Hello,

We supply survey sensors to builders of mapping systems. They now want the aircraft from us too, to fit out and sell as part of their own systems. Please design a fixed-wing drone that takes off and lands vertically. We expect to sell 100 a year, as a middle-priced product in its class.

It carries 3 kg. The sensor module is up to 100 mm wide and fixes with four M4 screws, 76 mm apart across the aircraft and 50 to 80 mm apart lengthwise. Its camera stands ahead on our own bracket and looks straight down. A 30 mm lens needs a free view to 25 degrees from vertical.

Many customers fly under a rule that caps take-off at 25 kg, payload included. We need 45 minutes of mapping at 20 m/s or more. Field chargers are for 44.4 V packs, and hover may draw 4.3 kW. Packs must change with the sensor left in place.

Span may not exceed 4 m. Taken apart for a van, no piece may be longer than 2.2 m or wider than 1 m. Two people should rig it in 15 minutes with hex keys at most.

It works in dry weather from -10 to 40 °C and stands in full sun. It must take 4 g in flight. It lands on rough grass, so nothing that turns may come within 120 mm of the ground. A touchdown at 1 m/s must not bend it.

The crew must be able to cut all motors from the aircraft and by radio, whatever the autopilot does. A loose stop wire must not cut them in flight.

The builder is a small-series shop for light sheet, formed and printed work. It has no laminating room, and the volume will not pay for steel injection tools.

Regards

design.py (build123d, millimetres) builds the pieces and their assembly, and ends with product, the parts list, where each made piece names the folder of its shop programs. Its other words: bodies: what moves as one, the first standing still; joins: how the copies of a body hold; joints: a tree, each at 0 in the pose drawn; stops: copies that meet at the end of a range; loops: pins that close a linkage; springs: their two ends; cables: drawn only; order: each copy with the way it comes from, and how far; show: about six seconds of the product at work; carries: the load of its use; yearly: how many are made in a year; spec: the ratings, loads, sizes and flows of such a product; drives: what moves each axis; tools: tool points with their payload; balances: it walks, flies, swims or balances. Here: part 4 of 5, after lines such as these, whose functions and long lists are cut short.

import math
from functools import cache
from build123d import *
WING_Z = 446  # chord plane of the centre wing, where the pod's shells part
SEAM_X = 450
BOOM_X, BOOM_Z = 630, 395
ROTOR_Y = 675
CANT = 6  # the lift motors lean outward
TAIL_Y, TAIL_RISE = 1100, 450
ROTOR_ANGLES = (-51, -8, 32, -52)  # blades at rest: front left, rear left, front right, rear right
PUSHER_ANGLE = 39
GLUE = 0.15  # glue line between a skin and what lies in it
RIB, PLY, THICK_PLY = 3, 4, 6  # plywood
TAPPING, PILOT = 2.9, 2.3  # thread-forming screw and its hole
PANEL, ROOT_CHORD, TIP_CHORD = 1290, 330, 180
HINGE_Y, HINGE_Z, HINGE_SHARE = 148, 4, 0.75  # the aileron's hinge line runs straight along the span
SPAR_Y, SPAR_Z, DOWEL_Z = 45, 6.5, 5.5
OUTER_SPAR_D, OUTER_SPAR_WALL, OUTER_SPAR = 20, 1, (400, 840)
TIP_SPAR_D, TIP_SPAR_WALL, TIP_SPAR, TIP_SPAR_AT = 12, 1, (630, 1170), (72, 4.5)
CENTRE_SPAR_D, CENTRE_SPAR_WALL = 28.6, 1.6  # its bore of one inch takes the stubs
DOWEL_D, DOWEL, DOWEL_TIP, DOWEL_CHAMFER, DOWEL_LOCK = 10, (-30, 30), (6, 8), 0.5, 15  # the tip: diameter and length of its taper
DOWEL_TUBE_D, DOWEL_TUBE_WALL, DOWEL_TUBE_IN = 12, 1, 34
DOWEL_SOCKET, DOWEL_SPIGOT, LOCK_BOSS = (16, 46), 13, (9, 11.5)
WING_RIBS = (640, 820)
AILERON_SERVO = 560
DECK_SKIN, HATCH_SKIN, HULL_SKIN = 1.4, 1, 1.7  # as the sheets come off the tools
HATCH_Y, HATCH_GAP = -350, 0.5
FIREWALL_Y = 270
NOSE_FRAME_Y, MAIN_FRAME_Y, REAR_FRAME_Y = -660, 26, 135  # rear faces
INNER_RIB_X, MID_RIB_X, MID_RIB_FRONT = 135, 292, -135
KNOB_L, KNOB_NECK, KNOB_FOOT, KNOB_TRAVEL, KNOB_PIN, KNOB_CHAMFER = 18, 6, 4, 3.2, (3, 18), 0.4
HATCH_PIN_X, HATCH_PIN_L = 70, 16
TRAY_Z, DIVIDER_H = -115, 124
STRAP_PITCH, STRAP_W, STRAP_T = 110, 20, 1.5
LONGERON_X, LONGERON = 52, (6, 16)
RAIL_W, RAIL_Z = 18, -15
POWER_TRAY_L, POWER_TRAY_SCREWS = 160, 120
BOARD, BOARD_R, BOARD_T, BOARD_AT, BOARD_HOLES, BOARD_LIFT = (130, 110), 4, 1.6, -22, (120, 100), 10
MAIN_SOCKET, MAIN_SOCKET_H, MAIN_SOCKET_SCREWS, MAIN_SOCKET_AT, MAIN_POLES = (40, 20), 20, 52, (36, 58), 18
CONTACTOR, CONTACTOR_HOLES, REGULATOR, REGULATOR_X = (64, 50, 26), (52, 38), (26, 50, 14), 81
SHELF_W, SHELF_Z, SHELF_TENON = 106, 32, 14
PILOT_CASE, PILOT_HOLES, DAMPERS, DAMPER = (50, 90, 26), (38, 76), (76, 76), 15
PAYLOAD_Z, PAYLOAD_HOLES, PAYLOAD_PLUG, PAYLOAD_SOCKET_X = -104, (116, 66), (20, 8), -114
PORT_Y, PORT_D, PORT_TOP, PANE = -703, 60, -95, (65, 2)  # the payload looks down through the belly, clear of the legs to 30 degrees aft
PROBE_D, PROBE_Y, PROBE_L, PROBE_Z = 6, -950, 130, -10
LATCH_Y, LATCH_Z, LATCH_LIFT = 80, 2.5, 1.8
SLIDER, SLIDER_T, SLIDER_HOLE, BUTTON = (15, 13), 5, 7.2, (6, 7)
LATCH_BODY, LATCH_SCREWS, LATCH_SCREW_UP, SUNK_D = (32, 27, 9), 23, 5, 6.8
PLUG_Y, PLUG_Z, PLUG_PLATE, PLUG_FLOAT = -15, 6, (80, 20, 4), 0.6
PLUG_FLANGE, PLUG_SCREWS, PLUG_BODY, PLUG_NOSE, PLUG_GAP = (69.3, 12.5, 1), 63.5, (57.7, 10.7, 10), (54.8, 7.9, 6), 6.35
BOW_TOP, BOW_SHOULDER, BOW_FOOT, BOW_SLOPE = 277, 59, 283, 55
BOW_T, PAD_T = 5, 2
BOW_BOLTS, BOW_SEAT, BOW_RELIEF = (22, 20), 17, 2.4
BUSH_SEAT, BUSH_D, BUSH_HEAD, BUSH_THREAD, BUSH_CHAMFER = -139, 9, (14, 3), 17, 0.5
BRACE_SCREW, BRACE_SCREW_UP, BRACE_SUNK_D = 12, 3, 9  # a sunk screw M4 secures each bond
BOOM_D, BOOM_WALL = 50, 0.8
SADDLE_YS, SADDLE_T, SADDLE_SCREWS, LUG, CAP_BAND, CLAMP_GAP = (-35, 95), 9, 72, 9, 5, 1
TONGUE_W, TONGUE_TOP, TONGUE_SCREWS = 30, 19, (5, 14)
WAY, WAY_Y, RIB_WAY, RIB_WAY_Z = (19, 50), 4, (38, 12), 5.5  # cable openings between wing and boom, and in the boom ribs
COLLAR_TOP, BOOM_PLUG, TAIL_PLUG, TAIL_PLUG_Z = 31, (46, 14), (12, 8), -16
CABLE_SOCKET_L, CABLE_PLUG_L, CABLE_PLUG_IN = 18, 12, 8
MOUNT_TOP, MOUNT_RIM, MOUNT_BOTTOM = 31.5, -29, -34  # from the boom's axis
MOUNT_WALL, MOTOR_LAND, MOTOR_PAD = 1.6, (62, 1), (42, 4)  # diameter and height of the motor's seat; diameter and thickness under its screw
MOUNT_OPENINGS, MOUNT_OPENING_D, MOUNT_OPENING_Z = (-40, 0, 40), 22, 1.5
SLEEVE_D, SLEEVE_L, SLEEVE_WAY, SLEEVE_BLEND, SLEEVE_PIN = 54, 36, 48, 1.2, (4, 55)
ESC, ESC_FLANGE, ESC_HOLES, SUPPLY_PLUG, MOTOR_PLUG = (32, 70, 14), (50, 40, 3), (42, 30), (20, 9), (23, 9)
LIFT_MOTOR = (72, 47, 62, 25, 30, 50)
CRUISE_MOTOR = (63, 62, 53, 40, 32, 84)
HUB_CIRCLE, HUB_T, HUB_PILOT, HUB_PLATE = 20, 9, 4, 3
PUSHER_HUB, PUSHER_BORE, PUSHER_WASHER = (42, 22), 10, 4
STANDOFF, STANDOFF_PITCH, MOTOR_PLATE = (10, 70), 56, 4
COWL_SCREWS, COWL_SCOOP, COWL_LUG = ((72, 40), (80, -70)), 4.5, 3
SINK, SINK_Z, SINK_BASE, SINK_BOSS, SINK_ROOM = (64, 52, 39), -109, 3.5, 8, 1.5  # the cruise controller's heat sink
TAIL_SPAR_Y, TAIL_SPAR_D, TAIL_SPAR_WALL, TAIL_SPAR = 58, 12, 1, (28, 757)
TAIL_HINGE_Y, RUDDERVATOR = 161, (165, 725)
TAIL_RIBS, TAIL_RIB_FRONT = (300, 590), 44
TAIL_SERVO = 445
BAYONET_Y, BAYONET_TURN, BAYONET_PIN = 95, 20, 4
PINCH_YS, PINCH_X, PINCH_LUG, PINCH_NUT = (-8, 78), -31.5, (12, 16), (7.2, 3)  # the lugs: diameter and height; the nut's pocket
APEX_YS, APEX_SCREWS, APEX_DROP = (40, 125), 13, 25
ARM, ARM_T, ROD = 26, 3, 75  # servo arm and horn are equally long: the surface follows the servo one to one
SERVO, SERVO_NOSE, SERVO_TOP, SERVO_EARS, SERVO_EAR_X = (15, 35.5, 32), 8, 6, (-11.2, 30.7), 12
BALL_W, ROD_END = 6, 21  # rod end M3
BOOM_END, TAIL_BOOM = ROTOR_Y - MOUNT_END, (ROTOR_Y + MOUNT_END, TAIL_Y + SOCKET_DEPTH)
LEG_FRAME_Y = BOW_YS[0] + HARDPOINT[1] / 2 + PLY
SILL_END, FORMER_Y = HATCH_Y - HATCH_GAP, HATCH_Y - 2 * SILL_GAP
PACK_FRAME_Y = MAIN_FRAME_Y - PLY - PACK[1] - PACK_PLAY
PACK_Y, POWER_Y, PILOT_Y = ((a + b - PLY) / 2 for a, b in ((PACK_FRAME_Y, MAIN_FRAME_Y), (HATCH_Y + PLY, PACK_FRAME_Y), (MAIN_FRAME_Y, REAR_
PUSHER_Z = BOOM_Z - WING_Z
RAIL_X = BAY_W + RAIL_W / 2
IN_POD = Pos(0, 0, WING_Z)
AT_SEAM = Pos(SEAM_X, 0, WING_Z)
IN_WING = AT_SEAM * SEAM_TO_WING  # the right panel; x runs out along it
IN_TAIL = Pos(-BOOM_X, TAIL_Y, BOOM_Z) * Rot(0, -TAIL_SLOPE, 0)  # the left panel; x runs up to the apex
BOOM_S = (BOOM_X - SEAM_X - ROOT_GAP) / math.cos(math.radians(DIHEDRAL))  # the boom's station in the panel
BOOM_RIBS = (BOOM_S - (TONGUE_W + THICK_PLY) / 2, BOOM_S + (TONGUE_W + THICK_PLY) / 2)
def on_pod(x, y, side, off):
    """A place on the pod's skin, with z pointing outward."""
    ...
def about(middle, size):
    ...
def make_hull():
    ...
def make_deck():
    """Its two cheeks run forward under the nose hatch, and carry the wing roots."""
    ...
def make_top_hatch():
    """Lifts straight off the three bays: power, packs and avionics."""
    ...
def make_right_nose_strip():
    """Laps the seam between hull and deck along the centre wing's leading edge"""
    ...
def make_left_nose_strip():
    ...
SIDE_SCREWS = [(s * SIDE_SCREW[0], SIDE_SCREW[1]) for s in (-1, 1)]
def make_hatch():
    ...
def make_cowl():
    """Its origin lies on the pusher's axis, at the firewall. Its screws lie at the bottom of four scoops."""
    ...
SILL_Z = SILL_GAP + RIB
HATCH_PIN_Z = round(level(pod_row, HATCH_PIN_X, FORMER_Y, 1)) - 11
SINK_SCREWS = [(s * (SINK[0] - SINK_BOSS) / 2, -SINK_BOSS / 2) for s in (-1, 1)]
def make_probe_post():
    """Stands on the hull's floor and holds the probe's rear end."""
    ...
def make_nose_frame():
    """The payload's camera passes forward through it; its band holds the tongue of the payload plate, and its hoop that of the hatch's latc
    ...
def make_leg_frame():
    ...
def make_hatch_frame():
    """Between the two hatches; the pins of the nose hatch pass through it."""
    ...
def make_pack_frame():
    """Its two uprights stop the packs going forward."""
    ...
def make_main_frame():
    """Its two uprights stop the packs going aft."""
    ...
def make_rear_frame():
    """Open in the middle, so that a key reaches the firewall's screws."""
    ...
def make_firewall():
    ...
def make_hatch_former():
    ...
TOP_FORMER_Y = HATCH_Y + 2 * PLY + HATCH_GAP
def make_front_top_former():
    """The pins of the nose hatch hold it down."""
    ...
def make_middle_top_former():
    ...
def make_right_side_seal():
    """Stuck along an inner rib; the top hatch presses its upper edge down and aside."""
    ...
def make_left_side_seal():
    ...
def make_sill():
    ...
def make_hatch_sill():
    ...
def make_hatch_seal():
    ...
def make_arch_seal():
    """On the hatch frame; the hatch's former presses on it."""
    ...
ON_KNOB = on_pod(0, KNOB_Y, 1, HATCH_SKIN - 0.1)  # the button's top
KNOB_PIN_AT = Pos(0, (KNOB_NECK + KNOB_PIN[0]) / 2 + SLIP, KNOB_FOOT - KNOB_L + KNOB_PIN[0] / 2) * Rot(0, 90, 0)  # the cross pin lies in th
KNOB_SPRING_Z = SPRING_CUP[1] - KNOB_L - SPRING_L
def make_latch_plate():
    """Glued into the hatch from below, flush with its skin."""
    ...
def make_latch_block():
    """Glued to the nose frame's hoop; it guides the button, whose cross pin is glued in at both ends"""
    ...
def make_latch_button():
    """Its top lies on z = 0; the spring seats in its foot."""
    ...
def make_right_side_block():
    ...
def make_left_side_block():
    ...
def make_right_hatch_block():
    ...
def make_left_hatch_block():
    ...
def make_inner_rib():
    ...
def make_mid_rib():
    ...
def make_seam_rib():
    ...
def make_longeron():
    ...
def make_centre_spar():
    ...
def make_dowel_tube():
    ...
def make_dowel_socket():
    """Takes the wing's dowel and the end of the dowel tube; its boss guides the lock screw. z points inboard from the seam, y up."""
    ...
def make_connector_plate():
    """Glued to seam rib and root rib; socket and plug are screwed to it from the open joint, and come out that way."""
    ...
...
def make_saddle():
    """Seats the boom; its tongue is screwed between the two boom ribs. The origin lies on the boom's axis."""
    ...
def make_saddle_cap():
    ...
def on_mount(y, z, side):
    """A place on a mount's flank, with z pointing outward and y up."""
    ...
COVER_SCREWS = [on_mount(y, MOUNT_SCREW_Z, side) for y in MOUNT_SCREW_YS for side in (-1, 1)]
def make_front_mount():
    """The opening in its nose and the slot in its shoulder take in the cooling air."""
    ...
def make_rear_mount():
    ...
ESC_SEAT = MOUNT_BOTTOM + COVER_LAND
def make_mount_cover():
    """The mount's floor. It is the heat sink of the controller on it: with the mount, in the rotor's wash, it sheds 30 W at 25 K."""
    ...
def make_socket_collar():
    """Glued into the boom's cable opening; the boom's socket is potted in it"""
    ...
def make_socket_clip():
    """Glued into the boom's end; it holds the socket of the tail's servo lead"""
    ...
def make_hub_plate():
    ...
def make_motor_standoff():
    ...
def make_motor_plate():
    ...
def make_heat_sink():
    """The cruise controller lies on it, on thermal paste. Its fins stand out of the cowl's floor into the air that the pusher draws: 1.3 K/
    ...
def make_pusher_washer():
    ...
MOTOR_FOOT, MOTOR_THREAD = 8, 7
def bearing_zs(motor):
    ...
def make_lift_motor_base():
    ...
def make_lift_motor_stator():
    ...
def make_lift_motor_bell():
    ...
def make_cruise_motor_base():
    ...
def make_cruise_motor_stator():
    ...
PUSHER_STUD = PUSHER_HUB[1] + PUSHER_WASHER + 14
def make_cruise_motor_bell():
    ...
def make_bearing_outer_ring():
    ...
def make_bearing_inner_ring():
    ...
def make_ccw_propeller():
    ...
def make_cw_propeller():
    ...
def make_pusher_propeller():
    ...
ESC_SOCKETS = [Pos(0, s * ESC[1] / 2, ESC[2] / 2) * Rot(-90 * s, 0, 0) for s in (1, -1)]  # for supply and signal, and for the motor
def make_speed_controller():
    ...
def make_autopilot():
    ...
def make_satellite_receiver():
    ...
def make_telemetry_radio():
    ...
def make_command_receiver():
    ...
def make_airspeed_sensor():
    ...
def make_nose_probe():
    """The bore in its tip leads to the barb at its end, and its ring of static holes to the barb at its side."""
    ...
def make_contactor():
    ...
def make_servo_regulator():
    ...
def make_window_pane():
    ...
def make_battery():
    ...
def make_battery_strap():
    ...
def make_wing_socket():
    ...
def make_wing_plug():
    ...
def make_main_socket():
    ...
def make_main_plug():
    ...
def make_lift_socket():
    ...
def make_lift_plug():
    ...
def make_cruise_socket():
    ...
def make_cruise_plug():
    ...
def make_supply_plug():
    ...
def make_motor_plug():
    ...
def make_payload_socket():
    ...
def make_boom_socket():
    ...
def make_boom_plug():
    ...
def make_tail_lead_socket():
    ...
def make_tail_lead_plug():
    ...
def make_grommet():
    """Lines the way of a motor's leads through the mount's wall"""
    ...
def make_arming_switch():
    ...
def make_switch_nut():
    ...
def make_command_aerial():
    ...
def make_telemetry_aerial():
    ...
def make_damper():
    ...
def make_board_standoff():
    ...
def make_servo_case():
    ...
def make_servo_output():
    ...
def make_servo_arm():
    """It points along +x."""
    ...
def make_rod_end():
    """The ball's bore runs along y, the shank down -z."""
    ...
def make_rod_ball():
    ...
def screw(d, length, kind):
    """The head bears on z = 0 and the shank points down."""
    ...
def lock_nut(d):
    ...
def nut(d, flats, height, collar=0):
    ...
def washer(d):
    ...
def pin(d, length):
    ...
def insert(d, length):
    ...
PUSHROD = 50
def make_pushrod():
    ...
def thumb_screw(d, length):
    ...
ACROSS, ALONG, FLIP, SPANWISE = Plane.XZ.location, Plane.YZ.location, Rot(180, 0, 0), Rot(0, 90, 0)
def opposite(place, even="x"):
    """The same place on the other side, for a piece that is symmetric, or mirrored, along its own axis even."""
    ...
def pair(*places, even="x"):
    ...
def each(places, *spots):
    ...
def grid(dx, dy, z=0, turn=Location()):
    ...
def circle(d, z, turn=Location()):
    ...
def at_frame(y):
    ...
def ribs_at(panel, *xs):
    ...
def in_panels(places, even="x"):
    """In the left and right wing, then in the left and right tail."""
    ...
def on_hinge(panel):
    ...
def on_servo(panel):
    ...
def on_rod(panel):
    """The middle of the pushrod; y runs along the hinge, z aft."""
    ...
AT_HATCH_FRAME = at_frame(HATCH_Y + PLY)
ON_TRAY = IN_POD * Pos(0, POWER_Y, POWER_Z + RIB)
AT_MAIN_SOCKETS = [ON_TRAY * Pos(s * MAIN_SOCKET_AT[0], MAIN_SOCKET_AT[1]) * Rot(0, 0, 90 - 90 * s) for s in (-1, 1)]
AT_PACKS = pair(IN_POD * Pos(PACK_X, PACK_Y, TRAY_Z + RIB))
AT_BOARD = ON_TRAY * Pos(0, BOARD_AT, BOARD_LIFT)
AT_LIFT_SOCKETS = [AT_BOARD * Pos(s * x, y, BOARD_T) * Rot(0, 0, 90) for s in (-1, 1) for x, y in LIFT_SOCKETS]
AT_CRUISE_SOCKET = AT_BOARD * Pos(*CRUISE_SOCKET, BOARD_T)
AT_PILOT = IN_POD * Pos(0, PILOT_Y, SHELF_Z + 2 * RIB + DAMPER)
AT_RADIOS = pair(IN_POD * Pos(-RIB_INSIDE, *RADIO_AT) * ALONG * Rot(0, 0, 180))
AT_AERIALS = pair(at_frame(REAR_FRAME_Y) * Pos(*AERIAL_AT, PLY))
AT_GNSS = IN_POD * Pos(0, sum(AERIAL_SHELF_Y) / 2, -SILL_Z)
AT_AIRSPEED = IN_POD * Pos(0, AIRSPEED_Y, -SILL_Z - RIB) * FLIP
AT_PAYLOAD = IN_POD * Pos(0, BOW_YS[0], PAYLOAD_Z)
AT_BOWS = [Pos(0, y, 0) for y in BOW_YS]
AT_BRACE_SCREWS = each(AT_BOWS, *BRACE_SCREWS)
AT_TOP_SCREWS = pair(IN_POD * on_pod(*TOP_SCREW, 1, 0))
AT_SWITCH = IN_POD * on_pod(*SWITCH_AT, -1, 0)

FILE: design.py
AT_SIDE_SCREWS, AT_KNOB = [IN_POD * on_pod(*at, 1, 0) for at in SIDE_SCREWS], IN_POD * ON_KNOB
IN_SEAM_RIB = IN_POD * Pos(THICK_PLY - SEAM_X, 0, 0) * ALONG
AT_LATCHES, AT_WING_SOCKETS = pair(IN_SEAM_RIB * Pos(LATCH_Y, LATCH_Z)), pair(IN_SEAM_RIB * Pos(PLUG_Y, PLUG_Z))
AT_WING_PLUGS = each(AT_WING_SOCKETS, Pos(0, 0, -THICK_PLY - PLUG_SEAT) * Rot(0, 180, 0))
AT_DOWELS = pair(IN_SEAM_RIB * Pos(HINGE_Y, DOWEL_Z, -THICK_PLY))
SPRING_SEAT = Pos(0, SLIDER_FOOT + SLIDER[1], CHANNEL / 2) * Rot(-90, 0, 0)

AT_FIREWALL = Pos(0, FIREWALL_Y, BOOM_Z) * Rot(-90, 0, 0)  # z points aft
AT_SINK = IN_POD * Pos(0, FIREWALL_Y + SINK[1] / 2, SINK_Z)
BEFORE_FIREWALL = [*each([AT_FIREWALL], *grid(STANDOFF_PITCH, STANDOFF_PITCH, -THICK_PLY, FLIP)), *(at_frame(FIREWALL_Y) * Pos(x, SINK_Z + z, THICK_PLY) for x, z in SINK_SCREWS)]
AT_CRUISE = AT_FIREWALL * Pos(0, 0, STANDOFF[1] + MOTOR_PLATE)
BEHIND_PUSHER = AT_CRUISE * Pos(0, 0, CRUISE_MOTOR[5] + PUSHER_HUB[1])

AT_BOOMS = pair(Pos(BOOM_X, 0, BOOM_Z))
AT_SADDLES = pair(*(Pos(0, y, 0) * ON_SADDLE for y in SADDLE_YS), even="z")
AT_MOUNTS = pair(*(Pos(BOOM_X, y, BOOM_Z) * Rot(0, CANT, 0) for y in (-ROTOR_Y, ROTOR_Y)))
AT_SLEEVE_PINS = pair(*(Pos(BOOM_X, y, BOOM_Z) * Rot(0, CANT + 90, 0) * Pos(0, 0, -SLEEVE_PIN[1] / 2) for y in PIN_STATIONS))
AT_GROMMETS = pair(*each(AT_MOUNTS[2:], on_mount(MOUNT_OPENINGS[-1], MOUNT_OPENING_Z, -1)))
AT_COVER_SCREWS = each(AT_MOUNTS, *COVER_SCREWS)
AT_ESCS = [*(place * Pos(0, 0, ESC_SEAT) * Rot(0, 0, turn) for place, turn in zip(AT_MOUNTS, (0, 180) * 2)), AT_SINK * Rot(0, 0, 90)]  # the supply ends look toward the wing
AT_PINCHES = pair(*(IN_TAIL * Pos(PINCH_X, y) for y in PINCH_YS))
AT_BOOM_PLUGS = each(AT_BOOMS, Pos(0, WAY_Y, COLLAR_TOP) * Rot(0, 0, 90))
AT_CLIPS = each(AT_BOOMS, Pos(0, TAIL_BOOM[1] - CABLE_PLUG_L, 0))
AT_TAIL_PLUGS = each(AT_CLIPS, Pos(0, 0, TAIL_PLUG_Z) * Rot(-90, 0, 0))
AT_MOTORS = each(AT_MOUNTS, Pos(0, 0, MOUNT_TOP))
AT_ROTORS = [motor * Rot(0, 0, angle) for motor, angle in zip(AT_MOTORS, ROTOR_ANGLES)]
AT_HUBS = each(AT_ROTORS, Pos(0, 0, LIFT_MOTOR[5]))
AT_APEX = Pos(0, TAIL_Y, BOOM_Z + TAIL_RISE)
UNDER_APEX = each([AT_APEX], *(Pos(0, y, -APEX_DROP) * FLIP for y in APEX_YS))
AT_AILERONS, AT_RUDDERVATORS = pair(IN_WING * on_hinge(WING)), pair(IN_TAIL * on_hinge(TAIL))
RUDDERVATOR_RIBS = (surface_ends(TAIL)[0], TAIL_RIBS[0] + BESIDE_LUG, TAIL_RIBS[1] - BESIDE_LUG, surface_ends(TAIL)[1])
AT_SERVOS, AT_RODS = in_panels(lambda p: [on_servo(p)]), in_panels(lambda p: [on_rod(p)])
AT_BAYS = in_panels(lambda p: [Pos(servo_at(p))])
ROD_ENDS = (Pos(0, 0, -ROD / 2) * FLIP, Pos(0, 0, ROD / 2))
AT_BALLS = in_panels(lambda p: [on_rod(p) * Pos(0, 0, s * ROD / 2) * Rot(-90, 0, 0) for s in (-1, 1)])  # z points away from arm and horn


def bearings(motor):
    return [Pos(0, 0, z) for z in bearing_zs(motor)]


def stand(piece, places):
    return [place * piece for place in places]


if __name__ == "__main__":
    assembly = Compound(children=[
        IN_POD * make_hull(),  # Hull-1
        IN_POD * make_deck(),  # Deck-1
        IN_POD * make_hatch(),  # Hatch-1
        IN_POD * make_top_hatch(),  # Top hatch-1
        IN_POD * make_left_nose_strip(),  # Left nose strip-1
        IN_POD * make_right_nose_strip(),  # Right nose strip-1
        Pos(0, FIREWALL_Y, BOOM_Z) * make_cowl(),  # Cowl-1
        *stand(screw(TAPPING, 9.5, "tapping"), [AT_FIREWALL * Pos(s * x, PUSHER_Z - z, COWL_LUG) for x, z in COWL_SCREWS for s in (-1, 1)]),  # Cowl screw
        IN_POD * make_probe_post(),  # Probe post-1
        at_frame(NOSE_FRAME_Y) * make_nose_frame(),  # Nose frame-1
        at_frame(LEG_FRAME_Y) * make_leg_frame(),  # Leg frame-1
        AT_HATCH_FRAME * make_hatch_frame(),  # Hatch frame-1
        at_frame(PACK_FRAME_Y) * make_pack_frame(),  # Pack frame-1
        at_frame(MAIN_FRAME_Y) * make_main_frame(),  # Main frame-1
        at_frame(REAR_FRAME_Y) * make_rear_frame(),  # Rear frame-1
        at_frame(FIREWALL_Y) * make_firewall(),  # Firewall-1
        *stand(make_longeron(), pair(at_frame(REAR_FRAME_Y) * Pos(LONGERON_X, TRAY_Z - LONGERON[1] / 2))),  # Longeron
        *stand(make_inner_rib(), ribs_at(IN_POD, INNER_RIB_X)),  # Inner rib
        *stand(make_mid_rib(), ribs_at(IN_POD, MID_RIB_X)),  # Mid rib
        *stand(make_seam_rib(), ribs_at(IN_POD, SEAM_X - THICK_PLY / 2)),  # Seam rib
        IN_POD * make_left_centre_upper_core(),  # Left centre upper core-1
        IN_POD * make_left_centre_lower_core(),  # Left centre lower core-1
        IN_POD * make_right_centre_upper_core(),  # Right centre upper core-1
        IN_POD * make_right_centre_lower_core(),  # Right centre lower core-1
        IN_POD * Pos(-SEAM_X, SPAR_Y, SPAR_Z) * SPANWISE * make_centre_spar(),  # Centre spar-1
        IN_POD * Pos(DOWEL_TUBE_IN - SEAM_X, HINGE_Y, DOWEL_Z) * SPANWISE * make_dowel_tube(),  # Dowel tube-1
        *stand(make_dowel_socket(), AT_DOWELS),  # Dowel socket
        IN_POD * make_sill(),  # Sill-1
        IN_POD * make_hatch_sill(),  # Hatch sill-1
        IN_POD * make_hatch_seal(),  # Hatch seal-1
        at_frame(HATCH_Y) * make_arch_seal(),  # Arch seal-1
        at_frame(FORMER_Y) * make_hatch_former(),  # Hatch former-1
        *stand(pin(4, HATCH_PIN_L), pair(at_frame(FORMER_Y - PLY) * Pos(HATCH_PIN_X, HATCH_PIN_Z) * FLIP)),  # Hatch pin
        IN_POD * make_latch_plate(),  # Latch plate-1
        IN_POD * make_latch_block(),  # Latch block-1
        AT_KNOB * make_latch_button(),  # Latch button-1
        AT_KNOB * KNOB_PIN_AT * Pos(0, 0, -KNOB_PIN[1] / 2) * pin(*KNOB_PIN),  # Button pin-1
        IN_POD * make_left_side_block(),  # Left side block-1
        IN_POD * make_right_side_block(),  # Right side block-1
        *stand(insert(3, 5), each([*AT_SIDE_SCREWS, *AT_TOP_SCREWS], Pos(0, 0, -0.5))),  # Hatch insert
        *stand(screw(3, 8, "button"), each(AT_SIDE_SCREWS, Pos(0, 0, HATCH_SKIN))),  # Hatch side screw
        at_frame(TOP_FORMER_Y) * make_front_top_former(),  # Front top former-1
        at_frame(PACK_Y) * make_middle_top_former(),  # Middle top former-1
        IN_POD * make_left_side_seal(),  # Left side seal-1
        IN_POD * make_right_side_seal(),  # Right side seal-1
        IN_POD * make_left_hatch_block(),  # Left hatch block-1
        IN_POD * make_right_hatch_block(),  # Right hatch block-1
        *stand(thumb_screw(3, 10), each(AT_TOP_SCREWS, Pos(0, 0, HATCH_SKIN))),  # Top hatch screw
        at_frame(PROBE_Y + PROBE_L) * Pos(0, PROBE_Z) * make_nose_probe(),  # Nose probe-1

        IN_POD * Pos(0, PACK_Y, TRAY_Z) * make_battery_tray(),  # Battery tray-1
        IN_POD * Pos(0, PACK_Y, TRAY_Z + RIB) * ALONG * make_pack_divider(),  # Pack divider-1
        *stand(make_pack_rail(), pair(IN_POD * Pos(RAIL_X, POWER_Y, RAIL_Z))),  # Pack rail
        *stand(make_battery(), AT_PACKS),  # Battery
        *stand(make_battery_strap(), [IN_POD * Pos(0, y, TRAY_Z) for y in about(PACK_Y, STRAP_PITCH)]),  # Battery strap
        ON_TRAY * Pos(0, 0, -RIB) * make_power_tray(),  # Power tray-1
        *stand(screw(TAPPING, 9.5, "tapping"), each([ON_TRAY], *grid(2 * RAIL_X, POWER_TRAY_SCREWS))),  # Power tray screw
        ON_TRAY * Pos(0, 0, -RIB) * FLIP * make_contactor(),  # Contactor-1
        *stand(screw(3, 8, "button"), each([ON_TRAY], *grid(*CONTACTOR_HOLES))),  # Contactor screw
        ON_TRAY * Pos(REGULATOR_X, 0) * make_servo_regulator(),  # Servo regulator-1
        *stand(make_main_socket(), AT_MAIN_SOCKETS),  # Main socket
        *stand(make_main_plug(), each(AT_MAIN_SOCKETS, Pos(0, 0, MAIN_SOCKET_H))),  # Main plug
        *stand(screw(3, 12, "button"), each(AT_MAIN_SOCKETS, *grid(MAIN_SOCKET_SCREWS, 0, 2))),  # Main socket screw
        *stand(lock_nut(3), each(AT_MAIN_SOCKETS, *grid(MAIN_SOCKET_SCREWS, 0, -RIB, FLIP))),  # Main socket nut
        AT_BOARD * make_distribution_board(),  # Distribution board-1
        *stand(make_board_standoff(), each([AT_BOARD], *grid(*BOARD_HOLES, -BOARD_LIFT))),  # Board standoff
        *stand(screw(3, 6, "button"), each([AT_BOARD], *grid(*BOARD_HOLES, BOARD_T))),  # Board screw
        *stand(screw(3, 8, "button"), each([AT_BOARD], *grid(*BOARD_HOLES, -BOARD_LIFT - RIB, FLIP))),  # Standoff screw
        *stand(make_lift_socket(), AT_LIFT_SOCKETS),  # Lift socket
        *stand(make_lift_plug(), each(AT_LIFT_SOCKETS, Pos(0, 0, CABLE_SOCKET_L))),  # Lift plug
        AT_CRUISE_SOCKET * make_cruise_socket(),  # Cruise socket-1
        AT_CRUISE_SOCKET * Pos(0, 0, CABLE_SOCKET_L) * make_cruise_plug(),  # Cruise plug-1
        IN_POD * Pos(0, PILOT_Y, SHELF_Z) * make_avionics_shelf(),  # Avionics shelf-1
        *stand(make_damper(), each([AT_PILOT], *grid(*DAMPERS, -RIB - DAMPER))),  # Damper
        *stand(lock_nut(4), each([AT_PILOT], *grid(*DAMPERS), *grid(*DAMPERS, -2 * RIB - DAMPER, FLIP))),  # Damper nut
        AT_PILOT * Pos(0, 0, -RIB) * make_autopilot_tray(),  # Autopilot tray-1
        AT_PILOT * make_autopilot(),  # Autopilot-1
        *stand(screw(3, 8, "button"), each([AT_PILOT], *grid(*PILOT_HOLES, -RIB, FLIP))),  # Autopilot screw
        IN_POD * Pos(0, 0, -SILL_Z - RIB) * make_aerial_shelf(),  # Aerial shelf-1
        AT_GNSS * make_satellite_receiver(),  # Satellite receiver-1
        AT_RADIOS[0] * make_command_receiver(),  # Command receiver-1
        AT_RADIOS[1] * make_telemetry_radio(),  # Telemetry radio-1
        AT_AIRSPEED * make_airspeed_sensor(),  # Airspeed sensor-1
        AT_AERIALS[0] * make_command_aerial(),  # Command aerial-1
        AT_AERIALS[1] * make_telemetry_aerial(),  # Telemetry aerial-1
        AT_SWITCH * Pos(0, 0, -GLUE) * make_arming_switch(),  # Arming switch-1
        AT_SWITCH * Pos(0, 0, HULL_SKIN + 0.05) * make_switch_nut(),  # Switch nut-1
        IN_POD * Pos(0, PORT_Y) * make_window_frame(),  # Window frame-1
        IN_POD * Pos(0, PORT_Y, PORT_TOP) * make_window_pane(),  # Window pane-1
        AT_HATCH_FRAME * Pos(PAYLOAD_SOCKET_X, RAIL_Z, CABLE_SOCKET_L) * make_payload_socket(),  # Payload socket-1
        AT_PAYLOAD * make_payload_plate(),  # Payload plate-1
        *stand(insert(4, 6), each([AT_PAYLOAD], *grid(*PAYLOAD_HOLES))),  # Payload insert
        *stand(screw(4, 10, "button"), each([AT_PAYLOAD], *grid(*PAYLOAD_HOLES, PLY))),  # Payload screw

        IN_POD * AT_BOWS[0] * make_front_hardpoint(),  # Front hardpoint-1
        IN_POD * AT_BOWS[1] * make_rear_hardpoint(),  # Rear hardpoint-1
        IN_POD * AT_BOWS[0] * make_front_leg_saddle(),  # Front leg saddle-1
        IN_POD * AT_BOWS[1] * make_rear_leg_saddle(),  # Rear leg saddle-1
        *stand(make_bow(), AT_BOWS),  # Bow
        *stand(washer(5), each(AT_BOWS, *grid(*BOW_BOLTS, BOW_TOP - BOW_T, FLIP))),  # Bow washer
        *stand(screw(5, 20, "cap"), each(AT_BOWS, *grid(*BOW_BOLTS, BOW_TOP - BOW_T - 1, FLIP))),  # Bow screw
        *stand(make_bow_bush(), each(AT_BOWS, *grid(*BOW_BOLTS, WING_Z + BUSH_SEAT))),  # Bow bush
        *stand(make_brace(), each(AT_BOWS, ACROSS)),  # Brace
        *stand(screw(4, BRACE_SCREW, "sunk"), AT_BRACE_SCREWS),  # Brace screw
        *stand(make_foot_pad(), each(AT_BOWS, *grid(2 * BOW_FOOT - PAD_L - 1, 0))),  # Foot pad

        *stand(make_motor_standoff(), each([AT_FIREWALL], *grid(STANDOFF_PITCH, STANDOFF_PITCH))),  # Motor standoff
        *stand(washer(4), BEFORE_FIREWALL),  # Firewall washer
        *stand(screw(4, 16, "cap"), each(BEFORE_FIREWALL, Pos(0, 0, 0.8))),  # Firewall screw
        AT_CRUISE * Pos(0, 0, -MOTOR_PLATE) * make_motor_plate(),  # Motor plate-1
        *stand(screw(4, 12, "cap"), each([AT_CRUISE], *grid(STANDOFF_PITCH, STANDOFF_PITCH))),  # Motor plate screw
        *stand(screw(4, 10, "button"), each([AT_CRUISE], *circle(CRUISE_MOTOR[4], -MOTOR_PLATE, FLIP))),  # Cruise motor screw
        AT_CRUISE * make_cruise_motor_base(),  # Cruise motor base-1
        AT_CRUISE * make_cruise_motor_stator(),  # Cruise motor stator-1
        AT_CRUISE * make_cruise_motor_bell(),  # Cruise motor bell-1

        *stand(make_bearing_outer_ring(), each([AT_CRUISE], *bearings(CRUISE_MOTOR))),  # Cruise bearing outer ring
        *stand(make_bearing_inner_ring(), each([AT_CRUISE], *bearings(CRUISE_MOTOR))),  # Cruise bearing inner ring
        BEHIND_PUSHER * FLIP * Rot(0, 0, PUSHER_ANGLE) * make_pusher_propeller(),  # Pusher propeller-1
        BEHIND_PUSHER * make_pusher_washer(),  # Pusher washer-1
        BEHIND_PUSHER * Pos(0, 0, PUSHER_WASHER) * lock_nut(10),  # Pusher nut-1
        AT_SINK * make_heat_sink(),  # Heat sink-1
        *stand(make_speed_controller(), AT_ESCS),  # Speed controller
        *stand(screw(3, 6, "button"), each(AT_ESCS, *grid(*ESC_HOLES, ESC_FLANGE[2]))),  # Controller screw
        *stand(make_supply_plug(), each(AT_ESCS, ESC_SOCKETS[0])),  # Supply plug
        *stand(make_motor_plug(), each(AT_ESCS, ESC_SOCKETS[1])),  # Motor plug

        *stand(make_latch_housing(), AT_LATCHES),  # Latch housing
        *stand(make_latch_slider(), each(AT_LATCHES, Pos(0, 0, (CHANNEL - SLIDER_T) / 2))),  # Latch slider
        *stand(make_latch_spring(), [*each(AT_LATCHES, SPRING_SEAT), AT_KNOB * Pos(0, 0, KNOB_SPRING_Z)]),  # Latch spring
        *stand(screw(3, 14, "sunk"), each(AT_LATCHES, *(Pos(0, LATCH_SCREW_UP) * place for place in grid(LATCH_SCREWS, 0, -THICK_PLY, FLIP)))),  # Latch screw
        *stand(make_latch_pin(), each(AT_LATCHES, Pos(0, 0, -THICK_PLY - GLUE))),  # Latch pin
        *stand(lock_nut(5), each(AT_LATCHES, Pos(0, 0, -THICK_PLY - ROOT_BACK) * FLIP)),  # Latch pin nut
        *stand(make_wing_socket(), AT_WING_SOCKETS),  # Wing socket
        *stand(make_connector_plate(), [*AT_WING_SOCKETS, *AT_WING_PLUGS]),  # Connector plate
        *stand(make_wing_plug(), AT_WING_PLUGS),  # Wing plug
        *stand(screw(3, 6, "button"), each([*AT_WING_SOCKETS, *AT_WING_PLUGS], *grid(PLUG_SCREWS, 0, -PLUG_FLANGE[2], FLIP))),  # Connector screw
        *stand(thumb_screw(4, 16), each(AT_DOWELS, Pos(0, -LOCK_BOSS[1], DOWEL_LOCK) * Rot(90, 0, 0))),  # Wing lock screw

        opposite(IN_WING) * make_left_upper_skin(),  # Left upper skin-1
        opposite(IN_WING) * make_left_lower_skin(),  # Left lower skin-1
        IN_WING * make_right_upper_skin(),  # Right upper skin-1
        IN_WING * make_right_lower_skin(),  # Right lower skin-1
        opposite(IN_WING) * make_left_upper_core(),  # Left upper core-1
        opposite(IN_WING) * make_left_lower_core(),  # Left lower core-1
        IN_WING * make_right_upper_core(),  # Right upper core-1
        IN_WING * make_right_lower_core(),  # Right lower core-1
        opposite(AT_SEAM) * make_left_root_rib(),  # Left root rib-1
        AT_SEAM * make_right_root_rib(),  # Right root rib-1
        opposite(IN_WING * Pos(PANEL, 0, 0)) * make_left_winglet(),  # Left winglet-1
        IN_WING * Pos(PANEL, 0, 0) * make_right_winglet(),  # Right winglet-1
        *stand(make_wing_spar(), pair(IN_WING * Pos(0, SPAR_Y, SPAR_Z), even="y")),  # Wing spar
        *stand(make_outer_spar(), pair(IN_WING * Pos(OUTER_SPAR[0], SPAR_Y, SPAR_Z) * SPANWISE)),  # Outer spar
        *stand(make_tip_spar(), pair(IN_WING * Pos(TIP_SPAR[0], *TIP_SPAR_AT) * SPANWISE)),  # Tip spar
        *stand(make_wing_dowel(), each(AT_DOWELS, Rot(0, 180, 0))),  # Wing dowel
        *stand(make_inner_boom_rib(), ribs_at(IN_WING, BOOM_RIBS[0])),  # Inner boom rib
        *stand(make_outer_boom_rib(), ribs_at(IN_WING, BOOM_RIBS[1])),  # Outer boom rib
        *stand(make_inner_hinge_rib(), ribs_at(IN_WING, hinge_ribs(WING)[0])),  # Inner hinge rib
        *stand(make_second_wing_rib(), ribs_at(IN_WING, WING_RIBS[0])),  # Second wing rib
        *stand(make_third_wing_rib(), ribs_at(IN_WING, WING_RIBS[1])),  # Third wing rib
        *stand(make_outer_hinge_rib(), ribs_at(IN_WING, hinge_ribs(WING)[1])),  # Outer hinge rib
        *stand(make_wing_rear_spar(), pair(IN_WING * Pos(0, HINGE_Y - REAR_SPAR - RIB / 2, 0) * ACROSS, even="z")),  # Wing rear spar
        *stand(make_aileron_wire(), pair(IN_WING * Pos(0, HINGE_Y, HINGE_Z), even="z")),  # Aileron wire
        *stand(screw(TAPPING, 9.5, "tapping"), pair(IN_WING * Pos(PANEL, 0, 0) * WIRE_SCREW)),  # Wire screw
        AT_AILERONS[0] * make_left_aileron_upper_skin(),  # Left aileron upper skin-1
        AT_AILERONS[0] * make_left_aileron_lower_skin(),  # Left aileron lower skin-1
        AT_AILERONS[1] * make_right_aileron_upper_skin(),  # Right aileron upper skin-1
        AT_AILERONS[1] * make_right_aileron_lower_skin(),  # Right aileron lower skin-1
        *stand(make_inner_aileron_rib(), pair(AT_AILERONS[1] * Pos(surface_ends(WING)[0], 0, 0) * ALONG * FLIP, even="y")),  # Inner aileron rib
        *stand(make_middle_aileron_rib(), pair(AT_AILERONS[1] * Pos(WING["lugs"][0] + BESIDE_LUG, 0, 0) * ALONG, even="y")),  # Middle aileron rib
        *stand(make_outer_aileron_rib(), pair(AT_AILERONS[1] * Pos(surface_ends(WING)[1], 0, 0) * ALONG, even="y")),  # Outer aileron rib
        *stand(make_aileron_horn(), ribs_at(AT_AILERONS[1], AILERON_SERVO)),  # Aileron horn

        IN_TAIL * make_left_tail_upper_skin(),  # Left tail upper skin-1
        IN_TAIL * make_left_tail_lower_skin(),  # Left tail lower skin-1
        opposite(IN_TAIL) * make_right_tail_upper_skin(),  # Right tail upper skin-1
        opposite(IN_TAIL) * make_right_tail_lower_skin(),  # Right tail lower skin-1
        *stand(make_left_tail_core(), [IN_TAIL, opposite(IN_TAIL) * Rot(0, 180, 0)]),  # Left tail core
        *stand(make_right_tail_core(), [IN_TAIL * Rot(0, 180, 0), opposite(IN_TAIL)]),  # Right tail core
        IN_TAIL * make_left_tail_socket(),  # Left tail socket-1
        opposite(IN_TAIL) * make_right_tail_socket(),  # Right tail socket-1
        *stand(pin(BAYONET_PIN, 10), pair(IN_TAIL * BAYONET_AT * Pos(0, 0, BOOM_D / 2 - 2.5))),  # Bayonet pin
        *stand(screw(4, 20, "cap"), each(AT_PINCHES, Pos(0, 0, PINCH_LUG[1] / 2))),  # Pinch screw
        *stand(lock_nut(4), each(AT_PINCHES, Pos(0, 0, PINCH_NUT[1] - PINCH_LUG[1] / 2) * FLIP * Rot(0, 0, 90))),  # Pinch nut
        AT_APEX * make_left_apex_fitting(),  # Left apex fitting-1
        AT_APEX * make_right_apex_fitting(),  # Right apex fitting-1
        *stand(make_apex_plate(), UNDER_APEX),  # Apex plate
        *stand(insert(3, 5), each(UNDER_APEX, *grid(APEX_SCREWS, 0))),  # Apex insert
        *stand(screw(3, 6, "cap"), each(UNDER_APEX, *grid(APEX_SCREWS, 0, 2))),  # Apex screw
        *stand(make_tail_spar(), pair(IN_TAIL * Pos(TAIL_SPAR[0], TAIL_SPAR_Y, 0) * SPANWISE)),  # Tail spar
        *stand(make_tail_hinge_rib(), ribs_at(IN_TAIL, *hinge_ribs(TAIL))),  # Tail hinge rib
        *stand(make_tail_rib(), ribs_at(IN_TAIL, *TAIL_RIBS)),  # Tail rib
        *stand(make_tail_rear_spar(), pair(IN_TAIL * Pos(0, TAIL_HINGE_Y - REAR_SPAR - RIB / 2, 0) * ACROSS, even="z")),  # Tail rear spar
        *stand(make_ruddervator_wire(), pair(IN_TAIL * Pos(0, TAIL_HINGE_Y, 0), even="z")),  # Ruddervator wire
        *stand(make_ruddervator_upper_skin(), [AT_RUDDERVATORS[0], AT_RUDDERVATORS[1] * Pos(-sum(RUDDERVATOR), 0, 0)]),  # Ruddervator upper skin
        *stand(make_ruddervator_lower_skin(), [AT_RUDDERVATORS[0], AT_RUDDERVATORS[1] * Pos(-sum(RUDDERVATOR), 0, 0)]),  # Ruddervator lower skin
        *stand(make_ruddervator_rib(), pair(*(AT_RUDDERVATORS[0] * Pos(x, 0, 0) * ALONG * turn for x, turn in zip(RUDDERVATOR_RIBS, (FLIP, Location()) * 2)), even="y")),  # Ruddervator rib
        *stand(make_ruddervator_horn(), ribs_at(AT_RUDDERVATORS[0], TAIL_SERVO)),  # Ruddervator horn

        AT_BAYS[0] * make_left_wing_servo_frame(),  # Left wing servo frame-1
        AT_BAYS[1] * make_right_wing_servo_frame(),  # Right wing servo frame-1
        AT_BAYS[2] * make_left_tail_servo_frame(),  # Left tail servo frame-1
        AT_BAYS[3] * make_right_tail_servo_frame(),  # Right tail servo frame-1
        AT_BAYS[0] * make_left_wing_servo_cover(),  # Left wing servo cover-1
        AT_BAYS[1] * make_right_wing_servo_cover(),  # Right wing servo cover-1
        AT_BAYS[2] * make_left_tail_servo_cover(),  # Left tail servo cover-1
        AT_BAYS[3] * make_right_tail_servo_cover(),  # Right tail servo cover-1
        *stand(screw(TAPPING, 9.5, "tapping"), in_panels(lambda p: [Pos(servo_at(p) + bay_screw(p, *at)) * FLIP for at in BAY_HOLES])),  # Cover screw
        *stand(make_servo_case(), AT_SERVOS),  # Servo case
        *stand(make_servo_output(), AT_SERVOS),  # Servo output
        *stand(screw(TAPPING, 9.5, "tapping"), each(AT_SERVOS, *(Pos(0, y, SERVO_EAR_X) * FLIP for y in SERVO_EARS))),  # Servo screw
        *stand(make_servo_arm(), in_panels(lambda p: [on_servo(p) * Rot(0, 0, 180)], "y")),  # Servo arm
        *stand(screw(3, 6, "button"), each(AT_SERVOS, Pos(0, 0, -ARM_T / 2) * FLIP)),  # Servo arm screw
        *stand(make_pushrod(), each(AT_RODS, Pos(0, 0, PUSHROD / 2))),  # Pushrod
        *stand(make_rod_end(), each(AT_RODS, *ROD_ENDS)),  # Rod end
        *stand(make_rod_ball(), each(AT_RODS, *ROD_ENDS)),  # Rod ball
        *stand(nut(3, 5.5, 2.4), each(AT_RODS, *(end * Pos(0, 0, -ROD_END) * FLIP for end in ROD_ENDS))),  # Jam nut
        *stand(screw(3, 14, "button"), each(AT_BALLS, Pos(0, 0, BALL_W / 2))),  # Link screw
        *stand(lock_nut(3), each(AT_BALLS, Pos(0, 0, -BALL_W / 2 - ARM_T) * FLIP)),  # Link nut

        *stand(make_saddle(), AT_SADDLES),  # Saddle
        *stand(screw(4, 12, "button"), pair(*(IN_WING * Pos(BOOM_S + s * (TONGUE_W / 2 + THICK_PLY), y, z) * Rot(0, 90 * s, 0) for y in SADDLE_YS for z in TONGUE_SCREWS for s in (-1, 1)))),  # Tongue screw
        *stand(pin(KEY_D, KEY_L), each(AT_SADDLES, Pos(0, KEY_Z) * Rot(-90, 0, 0))),  # Key pin
        *stand(make_saddle_cap(), AT_SADDLES),  # Saddle cap
        *stand(thumb_screw(4, 16), each(AT_SADDLES, Pos(-SADDLE_SCREWS / 2, -LUG - CLAMP_GAP / 2) * Rot(90, 0, 0))),  # Hand screw
        *stand(screw(4, 16, "cap"), each(AT_SADDLES, Pos(SADDLE_SCREWS / 2, -LUG - CLAMP_GAP / 2) * Rot(90, 0, 0))),  # Saddle screw
        AT_BOOMS[0] * make_left_boom(),  # Left boom-1
        AT_BOOMS[1] * make_right_boom(),  # Right boom-1
        AT_BOOMS[0] * make_left_tail_boom(),  # Left tail boom-1
        AT_BOOMS[1] * make_right_tail_boom(),  # Right tail boom-1
        *stand(make_socket_collar(), each(AT_BOOMS, Pos(0, WAY_Y))),  # Socket collar
        *stand(make_boom_socket(), AT_BOOM_PLUGS),  # Boom socket
        *stand(make_boom_plug(), AT_BOOM_PLUGS),  # Boom plug
        *stand(make_socket_clip(), AT_CLIPS),  # Socket clip
        *stand(make_tail_lead_socket(), AT_TAIL_PLUGS),  # Tail lead socket
        *stand(make_tail_lead_plug(), AT_TAIL_PLUGS),  # Tail lead plug
        *stand(make_front_mount(), AT_MOUNTS[::2]),  # Front mount
        *stand(make_rear_mount(), AT_MOUNTS[1::2]),  # Rear mount
        *stand(pin(*SLEEVE_PIN), AT_SLEEVE_PINS),  # Sleeve pin
        *stand(make_mount_cover(), AT_MOUNTS),  # Mount cover
        *stand(screw(3, 6, "button"), AT_COVER_SCREWS),  # Mount screw
        *stand(make_grommet(), AT_GROMMETS),  # Grommet
        *stand(screw(4, 10, "button"), each(AT_MOTORS, *circle(LIFT_MOTOR[4], -MOTOR_PAD[1], FLIP))),  # Lift motor screw
        *stand(make_lift_motor_base(), AT_MOTORS),  # Lift motor base
        *stand(make_lift_motor_stator(), AT_MOTORS),  # Lift motor stator
        *stand(make_lift_motor_bell(), AT_ROTORS),  # Lift motor bell
        *stand(make_bearing_outer_ring(), each(AT_MOTORS, *bearings(LIFT_MOTOR))),  # Lift bearing outer ring
        *stand(make_bearing_inner_ring(), each(AT_MOTORS, *bearings(LIFT_MOTOR))),  # Lift bearing inner ring
        *stand(make_ccw_propeller(), AT_HUBS[::3]),  # CCW propeller
        *stand(make_cw_propeller(), AT_HUBS[1:3]),  # CW propeller
        *stand(make_hub_plate(), each(AT_HUBS, Pos(0, 0, HUB_T))),  # Hub plate
        *stand(screw(3, 18, "cap"), each(AT_HUBS, *circle(HUB_CIRCLE, HUB_T + HUB_PLATE))),  # Hub screw
    ])

# ---------------------------------------------------------------- pieces

SIDES = ("Left", "Right")
WHITE = "white paint"


def handed(*names):
    return [f"{side} {name}" for name in names for side in SIDES]


def made(material, finish, *names, **more):
    return {name: {"folder": name.lower().replace(" ", "_"), "material": material, "finish": finish, **more} for name in names}


def standard(size, *names):
    return {name: {"bought": size} for name in names}


def bought(name, material, finish, grams, *threads):
    return {"bought": name, "material": material, "finish": finish, "grams": grams, **({"threads": list(threads)} if threads else {})}


def point(place, *at):
    return [round(v, 3) for v in (place * Pos(*at)).position]


def way(place, *along):
    return [round(v, 5) for v in ((place * Pos(*along)).position - place.position).normalized()]


def thread(d, place, length, male=False):
    """From the place along its z."""
    return {"male": male, "d": d, "pitch": {3: 0.5, 4: 0.7, 5: 0.8, 6: 0.75, 7: 0.75, 10: 1.5}[d], "from": point(place, 0, 0, 0), "to": point(place, 0, 0, length)}


def threads(d, places, length):
    return [thread(d, place, length) for place in places]


HERE = Location()
LIFT_UNIT = "brushless outrunner motor 6225, 170 KV, 12 cells, 2.4 kW, with Hall lead"
CRUISE_UNIT = "brushless outrunner motor 5340, 190 KV, 12 cells, 2.5 kW, with M10 propeller shaft"
SERVO_UNIT = "digital wing servo 15 mm, steel gears, 7.4 V, 2 N m, 3 A at stall"
LINK_UNIT = "ball link M3, female, bore 3"
PLYWOOD = ("Nose frame", "Leg frame", "Hatch frame", "Pack frame", "Main frame", "Rear frame", "Firewall", "Inner rib", "Mid rib", "Seam rib", "Sill", "Hatch sill", "Hatch former",
           "Front top former", "Middle top former", "Battery tray", "Pack divider", "Pack rail", "Power tray", "Avionics shelf", "Autopilot tray", "Aerial shelf", "Payload plate", "Inner boom rib",
           "Outer boom rib", "Inner hinge rib", "Second wing rib", "Third wing rib", "Outer hinge rib", "Wing rear spar", "Tail hinge rib", "Tail rib", "Tail rear spar")


def carbon_tube(d, wall, length):
    return bought(f"roll-wrapped carbon tube {d:g} x {d - 2 * wall:g}, cut to {length:g}", "carbon fibre", "black plastic", round(math.pi * (d - wall) * wall * length * 1.55e-3))


PIECES = {
    **made("ABS", WHITE, "Hull", "Deck", "Hatch", "Top hatch", "Ruddervator upper skin", "Ruddervator lower skin",
           *handed("upper skin", "lower skin", "aileron upper skin", "aileron lower skin", "tail upper skin", "tail lower skin")),
    **made("plywood", "plywood", *PLYWOOD),
    **made("spruce", "spruce", "Longeron"),
    **made("PA12", WHITE, "Cowl", "Latch plate", "Front leg saddle", "Rear leg saddle", *handed("root rib", "winglet", "tail socket", "apex fitting", "wing servo cover", "tail servo cover")),
    **made("PA12", "white plastic", "Probe post", "Latch block", "Front hardpoint", "Rear hardpoint", "Window frame", "Dowel socket", "Socket collar", "Socket clip",
           "Inner aileron rib", "Middle aileron rib", "Outer aileron rib", "Ruddervator rib", *handed("nose strip", "hatch block", "side block", "wing servo frame", "tail servo frame")),
    **made("PA12", "black plastic", "Aileron horn", "Ruddervator horn"),
    **made("aluminium 6061-T6", "aluminium", "Wing spar", "Wing dowel", "Motor plate", "Heat sink", "Connector plate", "Pusher washer", "Apex plate", "Bow bush"),
    **made("aluminium 7075-T6", WHITE, "Bow", "Brace"),
    **made("aluminium 6061-T6", WHITE, "Saddle", "Saddle cap", *handed("boom", "tail boom")),
    **made("aluminium A356", WHITE, "Front mount", "Rear mount", "Mount cover", inside="black paint"),
    **made("aluminium 6061-T6", "aluminium", "Latch housing", "Latch button", "Motor standoff"),
    **made("aluminium 6061-T6", "black anodised aluminium", "Hub plate"),
    **made("stainless steel 304", "stainless steel", "Latch slider", "Latch spring", "Aileron wire", "Ruddervator wire"),
    **made("stainless steel 303", "stainless steel", "Latch pin"),
    **made("foam", "grey foam", "Hatch seal", "Arch seal"),
    **made("foam", "white foam", *handed("centre upper core", "centre lower core", "upper core", "lower core", "tail core")),  # rigid polyurethane board, 150 kg/m3
    **made("rubber", "light grey rubber", "Foot pad"),
    **made("FR4", "green", "Distribution board"),

    "Centre spar": carbon_tube(CENTRE_SPAR_D, CENTRE_SPAR_WALL, 2 * SEAM_X),
    "Dowel tube": carbon_tube(DOWEL_TUBE_D, DOWEL_TUBE_WALL, 2 * (SEAM_X - DOWEL_TUBE_IN)),
    "Outer spar": carbon_tube(OUTER_SPAR_D, OUTER_SPAR_WALL, OUTER_SPAR[1] - OUTER_SPAR[0]),
    "Tip spar": carbon_tube(TIP_SPAR_D, TIP_SPAR_WALL, TIP_SPAR[1] - TIP_SPAR[0]),
    "Tail spar": carbon_tube(TAIL_SPAR_D, TAIL_SPAR_WALL, TAIL_SPAR[1] - TAIL_SPAR[0]),
    "Lift motor base": bought(LIFT_UNIT, "aluminium", "black paint", 55, *threads(4, circle(LIFT_MOTOR[4], 0), MOTOR_THREAD)),
    "Lift motor stator": bought(LIFT_UNIT, "copper", "copper", 285),
    "Lift motor bell": bought(LIFT_UNIT, "steel", "black paint", 175, *threads(3, circle(HUB_CIRCLE, LIFT_MOTOR[5], FLIP), 8)),
    "Lift bearing outer ring": bought(LIFT_UNIT, "bearing steel", "steel", 4),
    "Lift bearing inner ring": bought(LIFT_UNIT, "bearing steel", "steel", 3),
    "Cruise motor base": bought(CRUISE_UNIT, "aluminium", "black paint", 55, *threads(4, circle(CRUISE_MOTOR[4], 0), MOTOR_THREAD)),
    "Cruise motor stator": bought(CRUISE_UNIT, "copper", "copper", 340),
    "Cruise motor bell": bought(CRUISE_UNIT, "steel", "black paint", 250, thread(PUSHER_BORE, Pos(0, 0, CRUISE_MOTOR[5] + PUSHER_STUD) * FLIP, 20, male=True)),
    "Cruise bearing outer ring": bought(CRUISE_UNIT, "bearing steel", "steel", 4),
    "Cruise bearing inner ring": bought(CRUISE_UNIT, "bearing steel", "steel", 3),
    "CCW propeller": bought("carbon propeller 26 x 8.5, counter-clockwise, 4 x M3 on 20", "carbon fibre", "#34303a plastic", 70),
    "CW propeller": bought("carbon propeller 26 x 8.5, clockwise, 4 x M3 on 20", "carbon fibre", "#34303a plastic", 70),
    "Pusher propeller": bought("beech propeller 20 x 10, bore 10", "beech", "beech", 90),
    "Speed controller": bought("brushless speed controller 80 A, 12 cells, with heat-spreading flange, two keyed sockets, brake and blade parking", "aluminium", "black paint", 75),
    "Supply plug": bought("latching cable plug, 2 x 80 A and 3 signal poles, keyed", "PA6", "black plastic", 6),
    "Motor plug": bought("latching cable plug, 3 x 80 A and 3 signal poles, keyed", "PA6", "black plastic", 8),
    "Battery": bought("lithium polymer pack 12S, 44.4 V, 15 Ah, 15 C, with handle, balance socket, 150 A fuse, protection board and thermistor", "lithium polymer", "dark grey plastic", 3900),
    "Battery strap": {**bought("hook-and-loop strap 20 x 750 with buckle", "fabric", "black fabric", 16), "flexible": True},
    "Main socket": bought("anti-spark panel socket, 2 poles, 160 A, 300 A peak, keyed", "PA6", "yellow plastic", 30),
    "Main plug": bought("anti-spark cable plug, 2 poles, 160 A, 300 A peak, keyed", "PA6", "yellow plastic", 26),
    "Contactor": bought("latching solid-state contactor 60 V, 200 A, 400 A peak, with soft start, an arm input, two stop inputs that notice a broken wire and then bar arming, two fused standby outlets and a 5 V outlet", "aluminium", "black paint", 95, *threads(3, grid(*CONTACTOR_HOLES), 7)),
    "Servo regulator": bought("step-down regulator, 12 cells to 7.4 V, 15 A", "aluminium", "black paint", 35),
    "Lift socket": bought("board socket XT60, 2 poles, 60 A, keyed", "PA6", "yellow plastic", 4),
    "Lift plug": bought("cable plug XT60, 2 poles, 60 A, keyed", "PA6", "yellow plastic", 4),
    "Cruise socket": bought("board socket XT90, 2 poles, 90 A, keyed", "PA6", "yellow plastic", 7),
    "Cruise plug": bought("cable plug XT90, 2 poles, 90 A, keyed", "PA6", "yellow plastic", 7),
    "Wing socket": bought("combination D-sub socket 21WA4 on float bushes, 4 x 70 A and 17 signal poles, crimped", "steel", "zinc steel", 24),
    "Wing plug": bought("combination D-sub plug 21WA4, 4 x 70 A and 17 signal poles, crimped", "steel", "zinc steel", 22),
    "Boom socket": bought("latching cable socket, 4 x 60 A and 12 signal poles", "PA6", "black plastic", 18),
    "Boom plug": bought("latching cable plug, 4 x 60 A and 12 signal poles", "PA6", "black plastic", 16),
    "Payload socket": bought("latching cable socket, 12 poles, 5 A, keyed", "PA6", "black plastic", 4),
    "Tail lead socket": bought("latching cable socket, 3 poles, 5 A", "PA6", "black plastic", 2),
    "Tail lead plug": bought("latching cable plug, 3 poles, 5 A", "PA6", "black plastic", 2),
    **dict.fromkeys(handed("side seal"), bought("self-adhesive foam sealing tape 2 x 12, cut to 490", "foam", "grey foam", 1.8)),
    "Grommet": bought("rubber sleeve grommet for a 22 mm hole, 4 long", "rubber", "black rubber", 0.7),
    "Autopilot": bought("VTOL autopilot 5 V 3 W, three inertial units, barometer, 14 outputs", "aluminium", "dark grey paint", 75, *threads(3, grid(*PILOT_HOLES), 6)),
    "Satellite receiver": bought("satellite receiver with compass, 5 V 0.5 W", "ABS", "black plastic", 33),
    "Telemetry radio": bought("telemetry radio 900 MHz, 5 V 4 W", "aluminium", "aluminium", 25),
    "Command receiver": bought("command receiver 2.4 GHz, 5 V 0.5 W, with two isolated supply inputs, and a normally open relay contact, 10 kilohm across it, for the remote stop", "ABS", "black plastic", 13),
    "Airspeed sensor": bought("air-data sensor for differential and static pressure, two barbs, 5 V 0.05 W", "ABS", "black plastic", 6),
    "Nose probe": bought("pitot-static probe 6 x 130, two barbs", "aluminium", "aluminium", 9),
    "Window pane": bought("coated optical glass, disc 65 x 2", "glass", "clear", 17),
    "Arming switch": bought("momentary stop and arming push button M7 with lamp, 60 V 0.5 A, 10 kilohm across its contact", "brass", "black plastic", 4, thread(7, HERE, 4, male=True)),
    "Switch nut": bought("panel nut M7 x 0.75", "brass", "black paint", 1, thread(7, HERE, 2)),
    "Command aerial": bought("half-wave dipole strip 2.4 GHz, self-adhesive, with coaxial lead and SMA plug", "FR4", "black plastic", 5),
    "Telemetry aerial": bought("half-wave dipole strip 900 MHz, self-adhesive, with coaxial lead and SMA plug", "FR4", "black plastic", 9),
    "Damper": bought("silicone gel mount 15 x 15 M4, two studs 10 mm, 2 N/mm", "silicone", "grey rubber", 8, *(thread(4, place, 10, male=True) for place in (FLIP, Pos(0, 0, DAMPER)))),
    "Board standoff": bought("brass board spacer 10 mm, tapped M3 through", "brass", "brass", 1.8, thread(3, HERE, BOARD_LIFT)),
    "Servo case": bought(SERVO_UNIT, "aluminium", "black paint", 36),
    "Servo output": bought(SERVO_UNIT, "steel", "steel", 4, thread(3, HERE, 7)),
    "Servo arm": bought("servo arm 26 mm, 25-tooth spline", "aluminium", "black paint", 3),
    "Rod end": bought(LINK_UNIT, "aluminium", "black paint", 2, thread(3, Pos(0, 0, -ROD_END), 10)),
    "Rod ball": bought(LINK_UNIT, "bearing steel", "chrome", 1.5),
    **dict.fromkeys(("Hand screw", "Wing lock screw"),
                    bought("knurled thumb screw M4 x 16, with collar and locking patch, head 16 x 9.5", "stainless steel", "stainless steel", 9, thread(4, FLIP, 16, male=True))),
    "Top hatch screw": bought("black knurled thumb screw M3 x 10, with collar and locking patch, head 12 x 7.5", "steel", "blackened steel", 3.7, thread(3, FLIP, 10, male=True)),

    # Screws in tapped holes go in with thread locker.
    **standard("ISO4762 M3x6", "Apex screw"), **standard("ISO4762 M3x18", "Hub screw"), **standard("ISO4762 M4x12", "Motor plate screw"),
    **standard("ISO4762 M4x16", "Firewall screw", "Saddle screw"), **standard("ISO4762 M4x20", "Pinch screw"), **standard("ISO4762 M5x20", "Bow screw"), **standard("ISO10642 M3x14", "Latch screw"),
    **standard("ISO7380 M3x6", "Board screw", "Servo arm screw", "Connector screw", "Controller screw", "Mount screw"),
    **standard("ISO7380 M3x8", "Standoff screw", "Autopilot screw", "Hatch side screw", "Contactor screw"),
    **standard("ISO7380 M3x12", "Main socket screw"), **standard("ISO7380 M3x14", "Link screw"),
    **standard("ISO7380 M4x10", "Payload screw", "Lift motor screw", "Cruise motor screw"), **standard("ISO7380 M4x12", "Tongue screw"),
    "Brace screw": {"bought": "ISO10642 M4x12", "finish": WHITE},
    **standard("TAPPING 2.9x9.5", "Cowl screw", "Power tray screw", "Wire screw", "Servo screw", "Cover screw"),
    **standard("ISO10511 M3", "Main socket nut", "Link nut"), **standard("ISO10511 M4", "Damper nut", "Pinch nut"), **standard("ISO7040 M5", "Latch pin nut"),
    **standard("ISO7040 M10", "Pusher nut"), **standard("ISO4032 M3", "Jam nut"), **standard("ROD M3x50", "Pushrod"),
    **standard("ISO7089 M4", "Firewall washer"), **standard("ISO7089 M5", "Bow washer"),

    **standard("INSERT M3x5", "Hatch insert", "Apex insert"), **standard("INSERT M4x6", "Payload insert"),
    **standard("ISO2338 3x18", "Button pin"), **standard("ISO2338 4x10", "Bayonet pin"), **standard("ISO2338 4x16", "Hatch pin"), **standard("ISO2338 4x55", "Sleeve pin"), **standard("ISO2338 5x12", "Key pin"),
}


# ---------------------------------------------------------------- what moves, what holds, and in which order it goes together

def of(name, k=0, count=1):
    """The copies of a piece at its k-th place, count to a place."""
    return [f"{name}-{k * count + n + 1}" for n in range(count)]


def one(name, k=0):
    return of(name, k)[0]


def ones(*names, k=0):
    return [one(name, k) for name in names]


def put(copies, source=None, travel=0, **more):
    return {"put": [copies] if isinstance(copies, str) else copies, **({"from": list(source), "travel": travel} if source else {}), **more}


def group(name, steps, source=None, travel=0, **more):
    return [{"group": name, "steps": steps}, put(f"@{name}", source, travel, **more)]


UP, DOWN, AFT, FORE, OUT = (0, 0, 1), (0, 0, -1), (0, 1, 0), (0, -1, 0), ((-1, 0, 0), (1, 0, 0))
bodies, joins, joints, loops, drives, stops, springs = {"airframe": []}, [], [], [], [], [], []


def join(how, firsts, seconds):
    joins.extend([a, b, how] for a in firsts for b in seconds)


def hinge(name, place, on="airframe", sense=1, **more):
    joints.append({"name": name, "type": "hinge", "on": on, "moves": name, "at": point(place, 0, 0, 0), "axis": way(place, 0, 0, sense), **more})


def motor_unit(kind, k):
    return [*ones(f"{kind} motor base", f"{kind} motor stator", f"{kind} motor bell", k=k), *of(f"{kind} bearing outer ring", k, 2), *of(f"{kind} bearing inner ring", k, 2)]


ROTORS = ("front left rotor", "rear left rotor", "front right rotor", "rear right rotor")
PROPELLERS = ("CCW propeller-1", "CW propeller-1", "CW propeller-2", "CCW propeller-2")
# The rotors hold 28.85 kg at 4180 rpm and about 2.24 N m; their peak gives 1.65 times that thrust.
for k, name in enumerate(ROTORS):
    bodies[name] = [*ones("Lift motor bell", "Hub plate", k=k), PROPELLERS[k], *of("Hub screw", k, 4), *of("Lift bearing inner ring", k, 2)]
    hinge(name, AT_HUBS[k], sense=1 if PROPELLERS[k].startswith("CCW") else -1)
    drives.append({"joint": name, "by": ones("Lift motor stator", "Lift motor bell", k=k), "rated": 2.2, "peak": 3.7, "speed": 5300 * 6})
bodies["pusher"] = [*ones("Cruise motor bell", "Pusher propeller", "Pusher washer", "Pusher nut"), *of("Cruise bearing inner ring", 0, 2)]
hinge("pusher", BEHIND_PUSHER, sense=-1)
drives.append({"joint": "pusher", "by": ones("Cruise motor stator", "Cruise motor bell"), "rated": 2.5, "peak": 3.2, "speed": 7500 * 6})

SURFACES = ("left aileron", "right aileron", "left ruddervator", "right ruddervator")
BAYS = ("Left wing", "Right wing", "Left tail", "Right tail")
THROWS = (20, 20, 25, 25)


def surface_parts(j):
    """Lower and upper skin, the ribs, and the horn."""
    if j < 2:
        return [*ones(f"{SIDES[j]} aileron lower skin", f"{SIDES[j]} aileron upper skin"), *ones("Inner aileron rib", "Middle aileron rib", "Outer aileron rib", "Aileron horn", k=j)]
    return [*ones("Ruddervator lower skin", "Ruddervator upper skin", k=j - 2), *of("Ruddervator rib", j - 2, 4), one("Ruddervator horn", j - 2)]
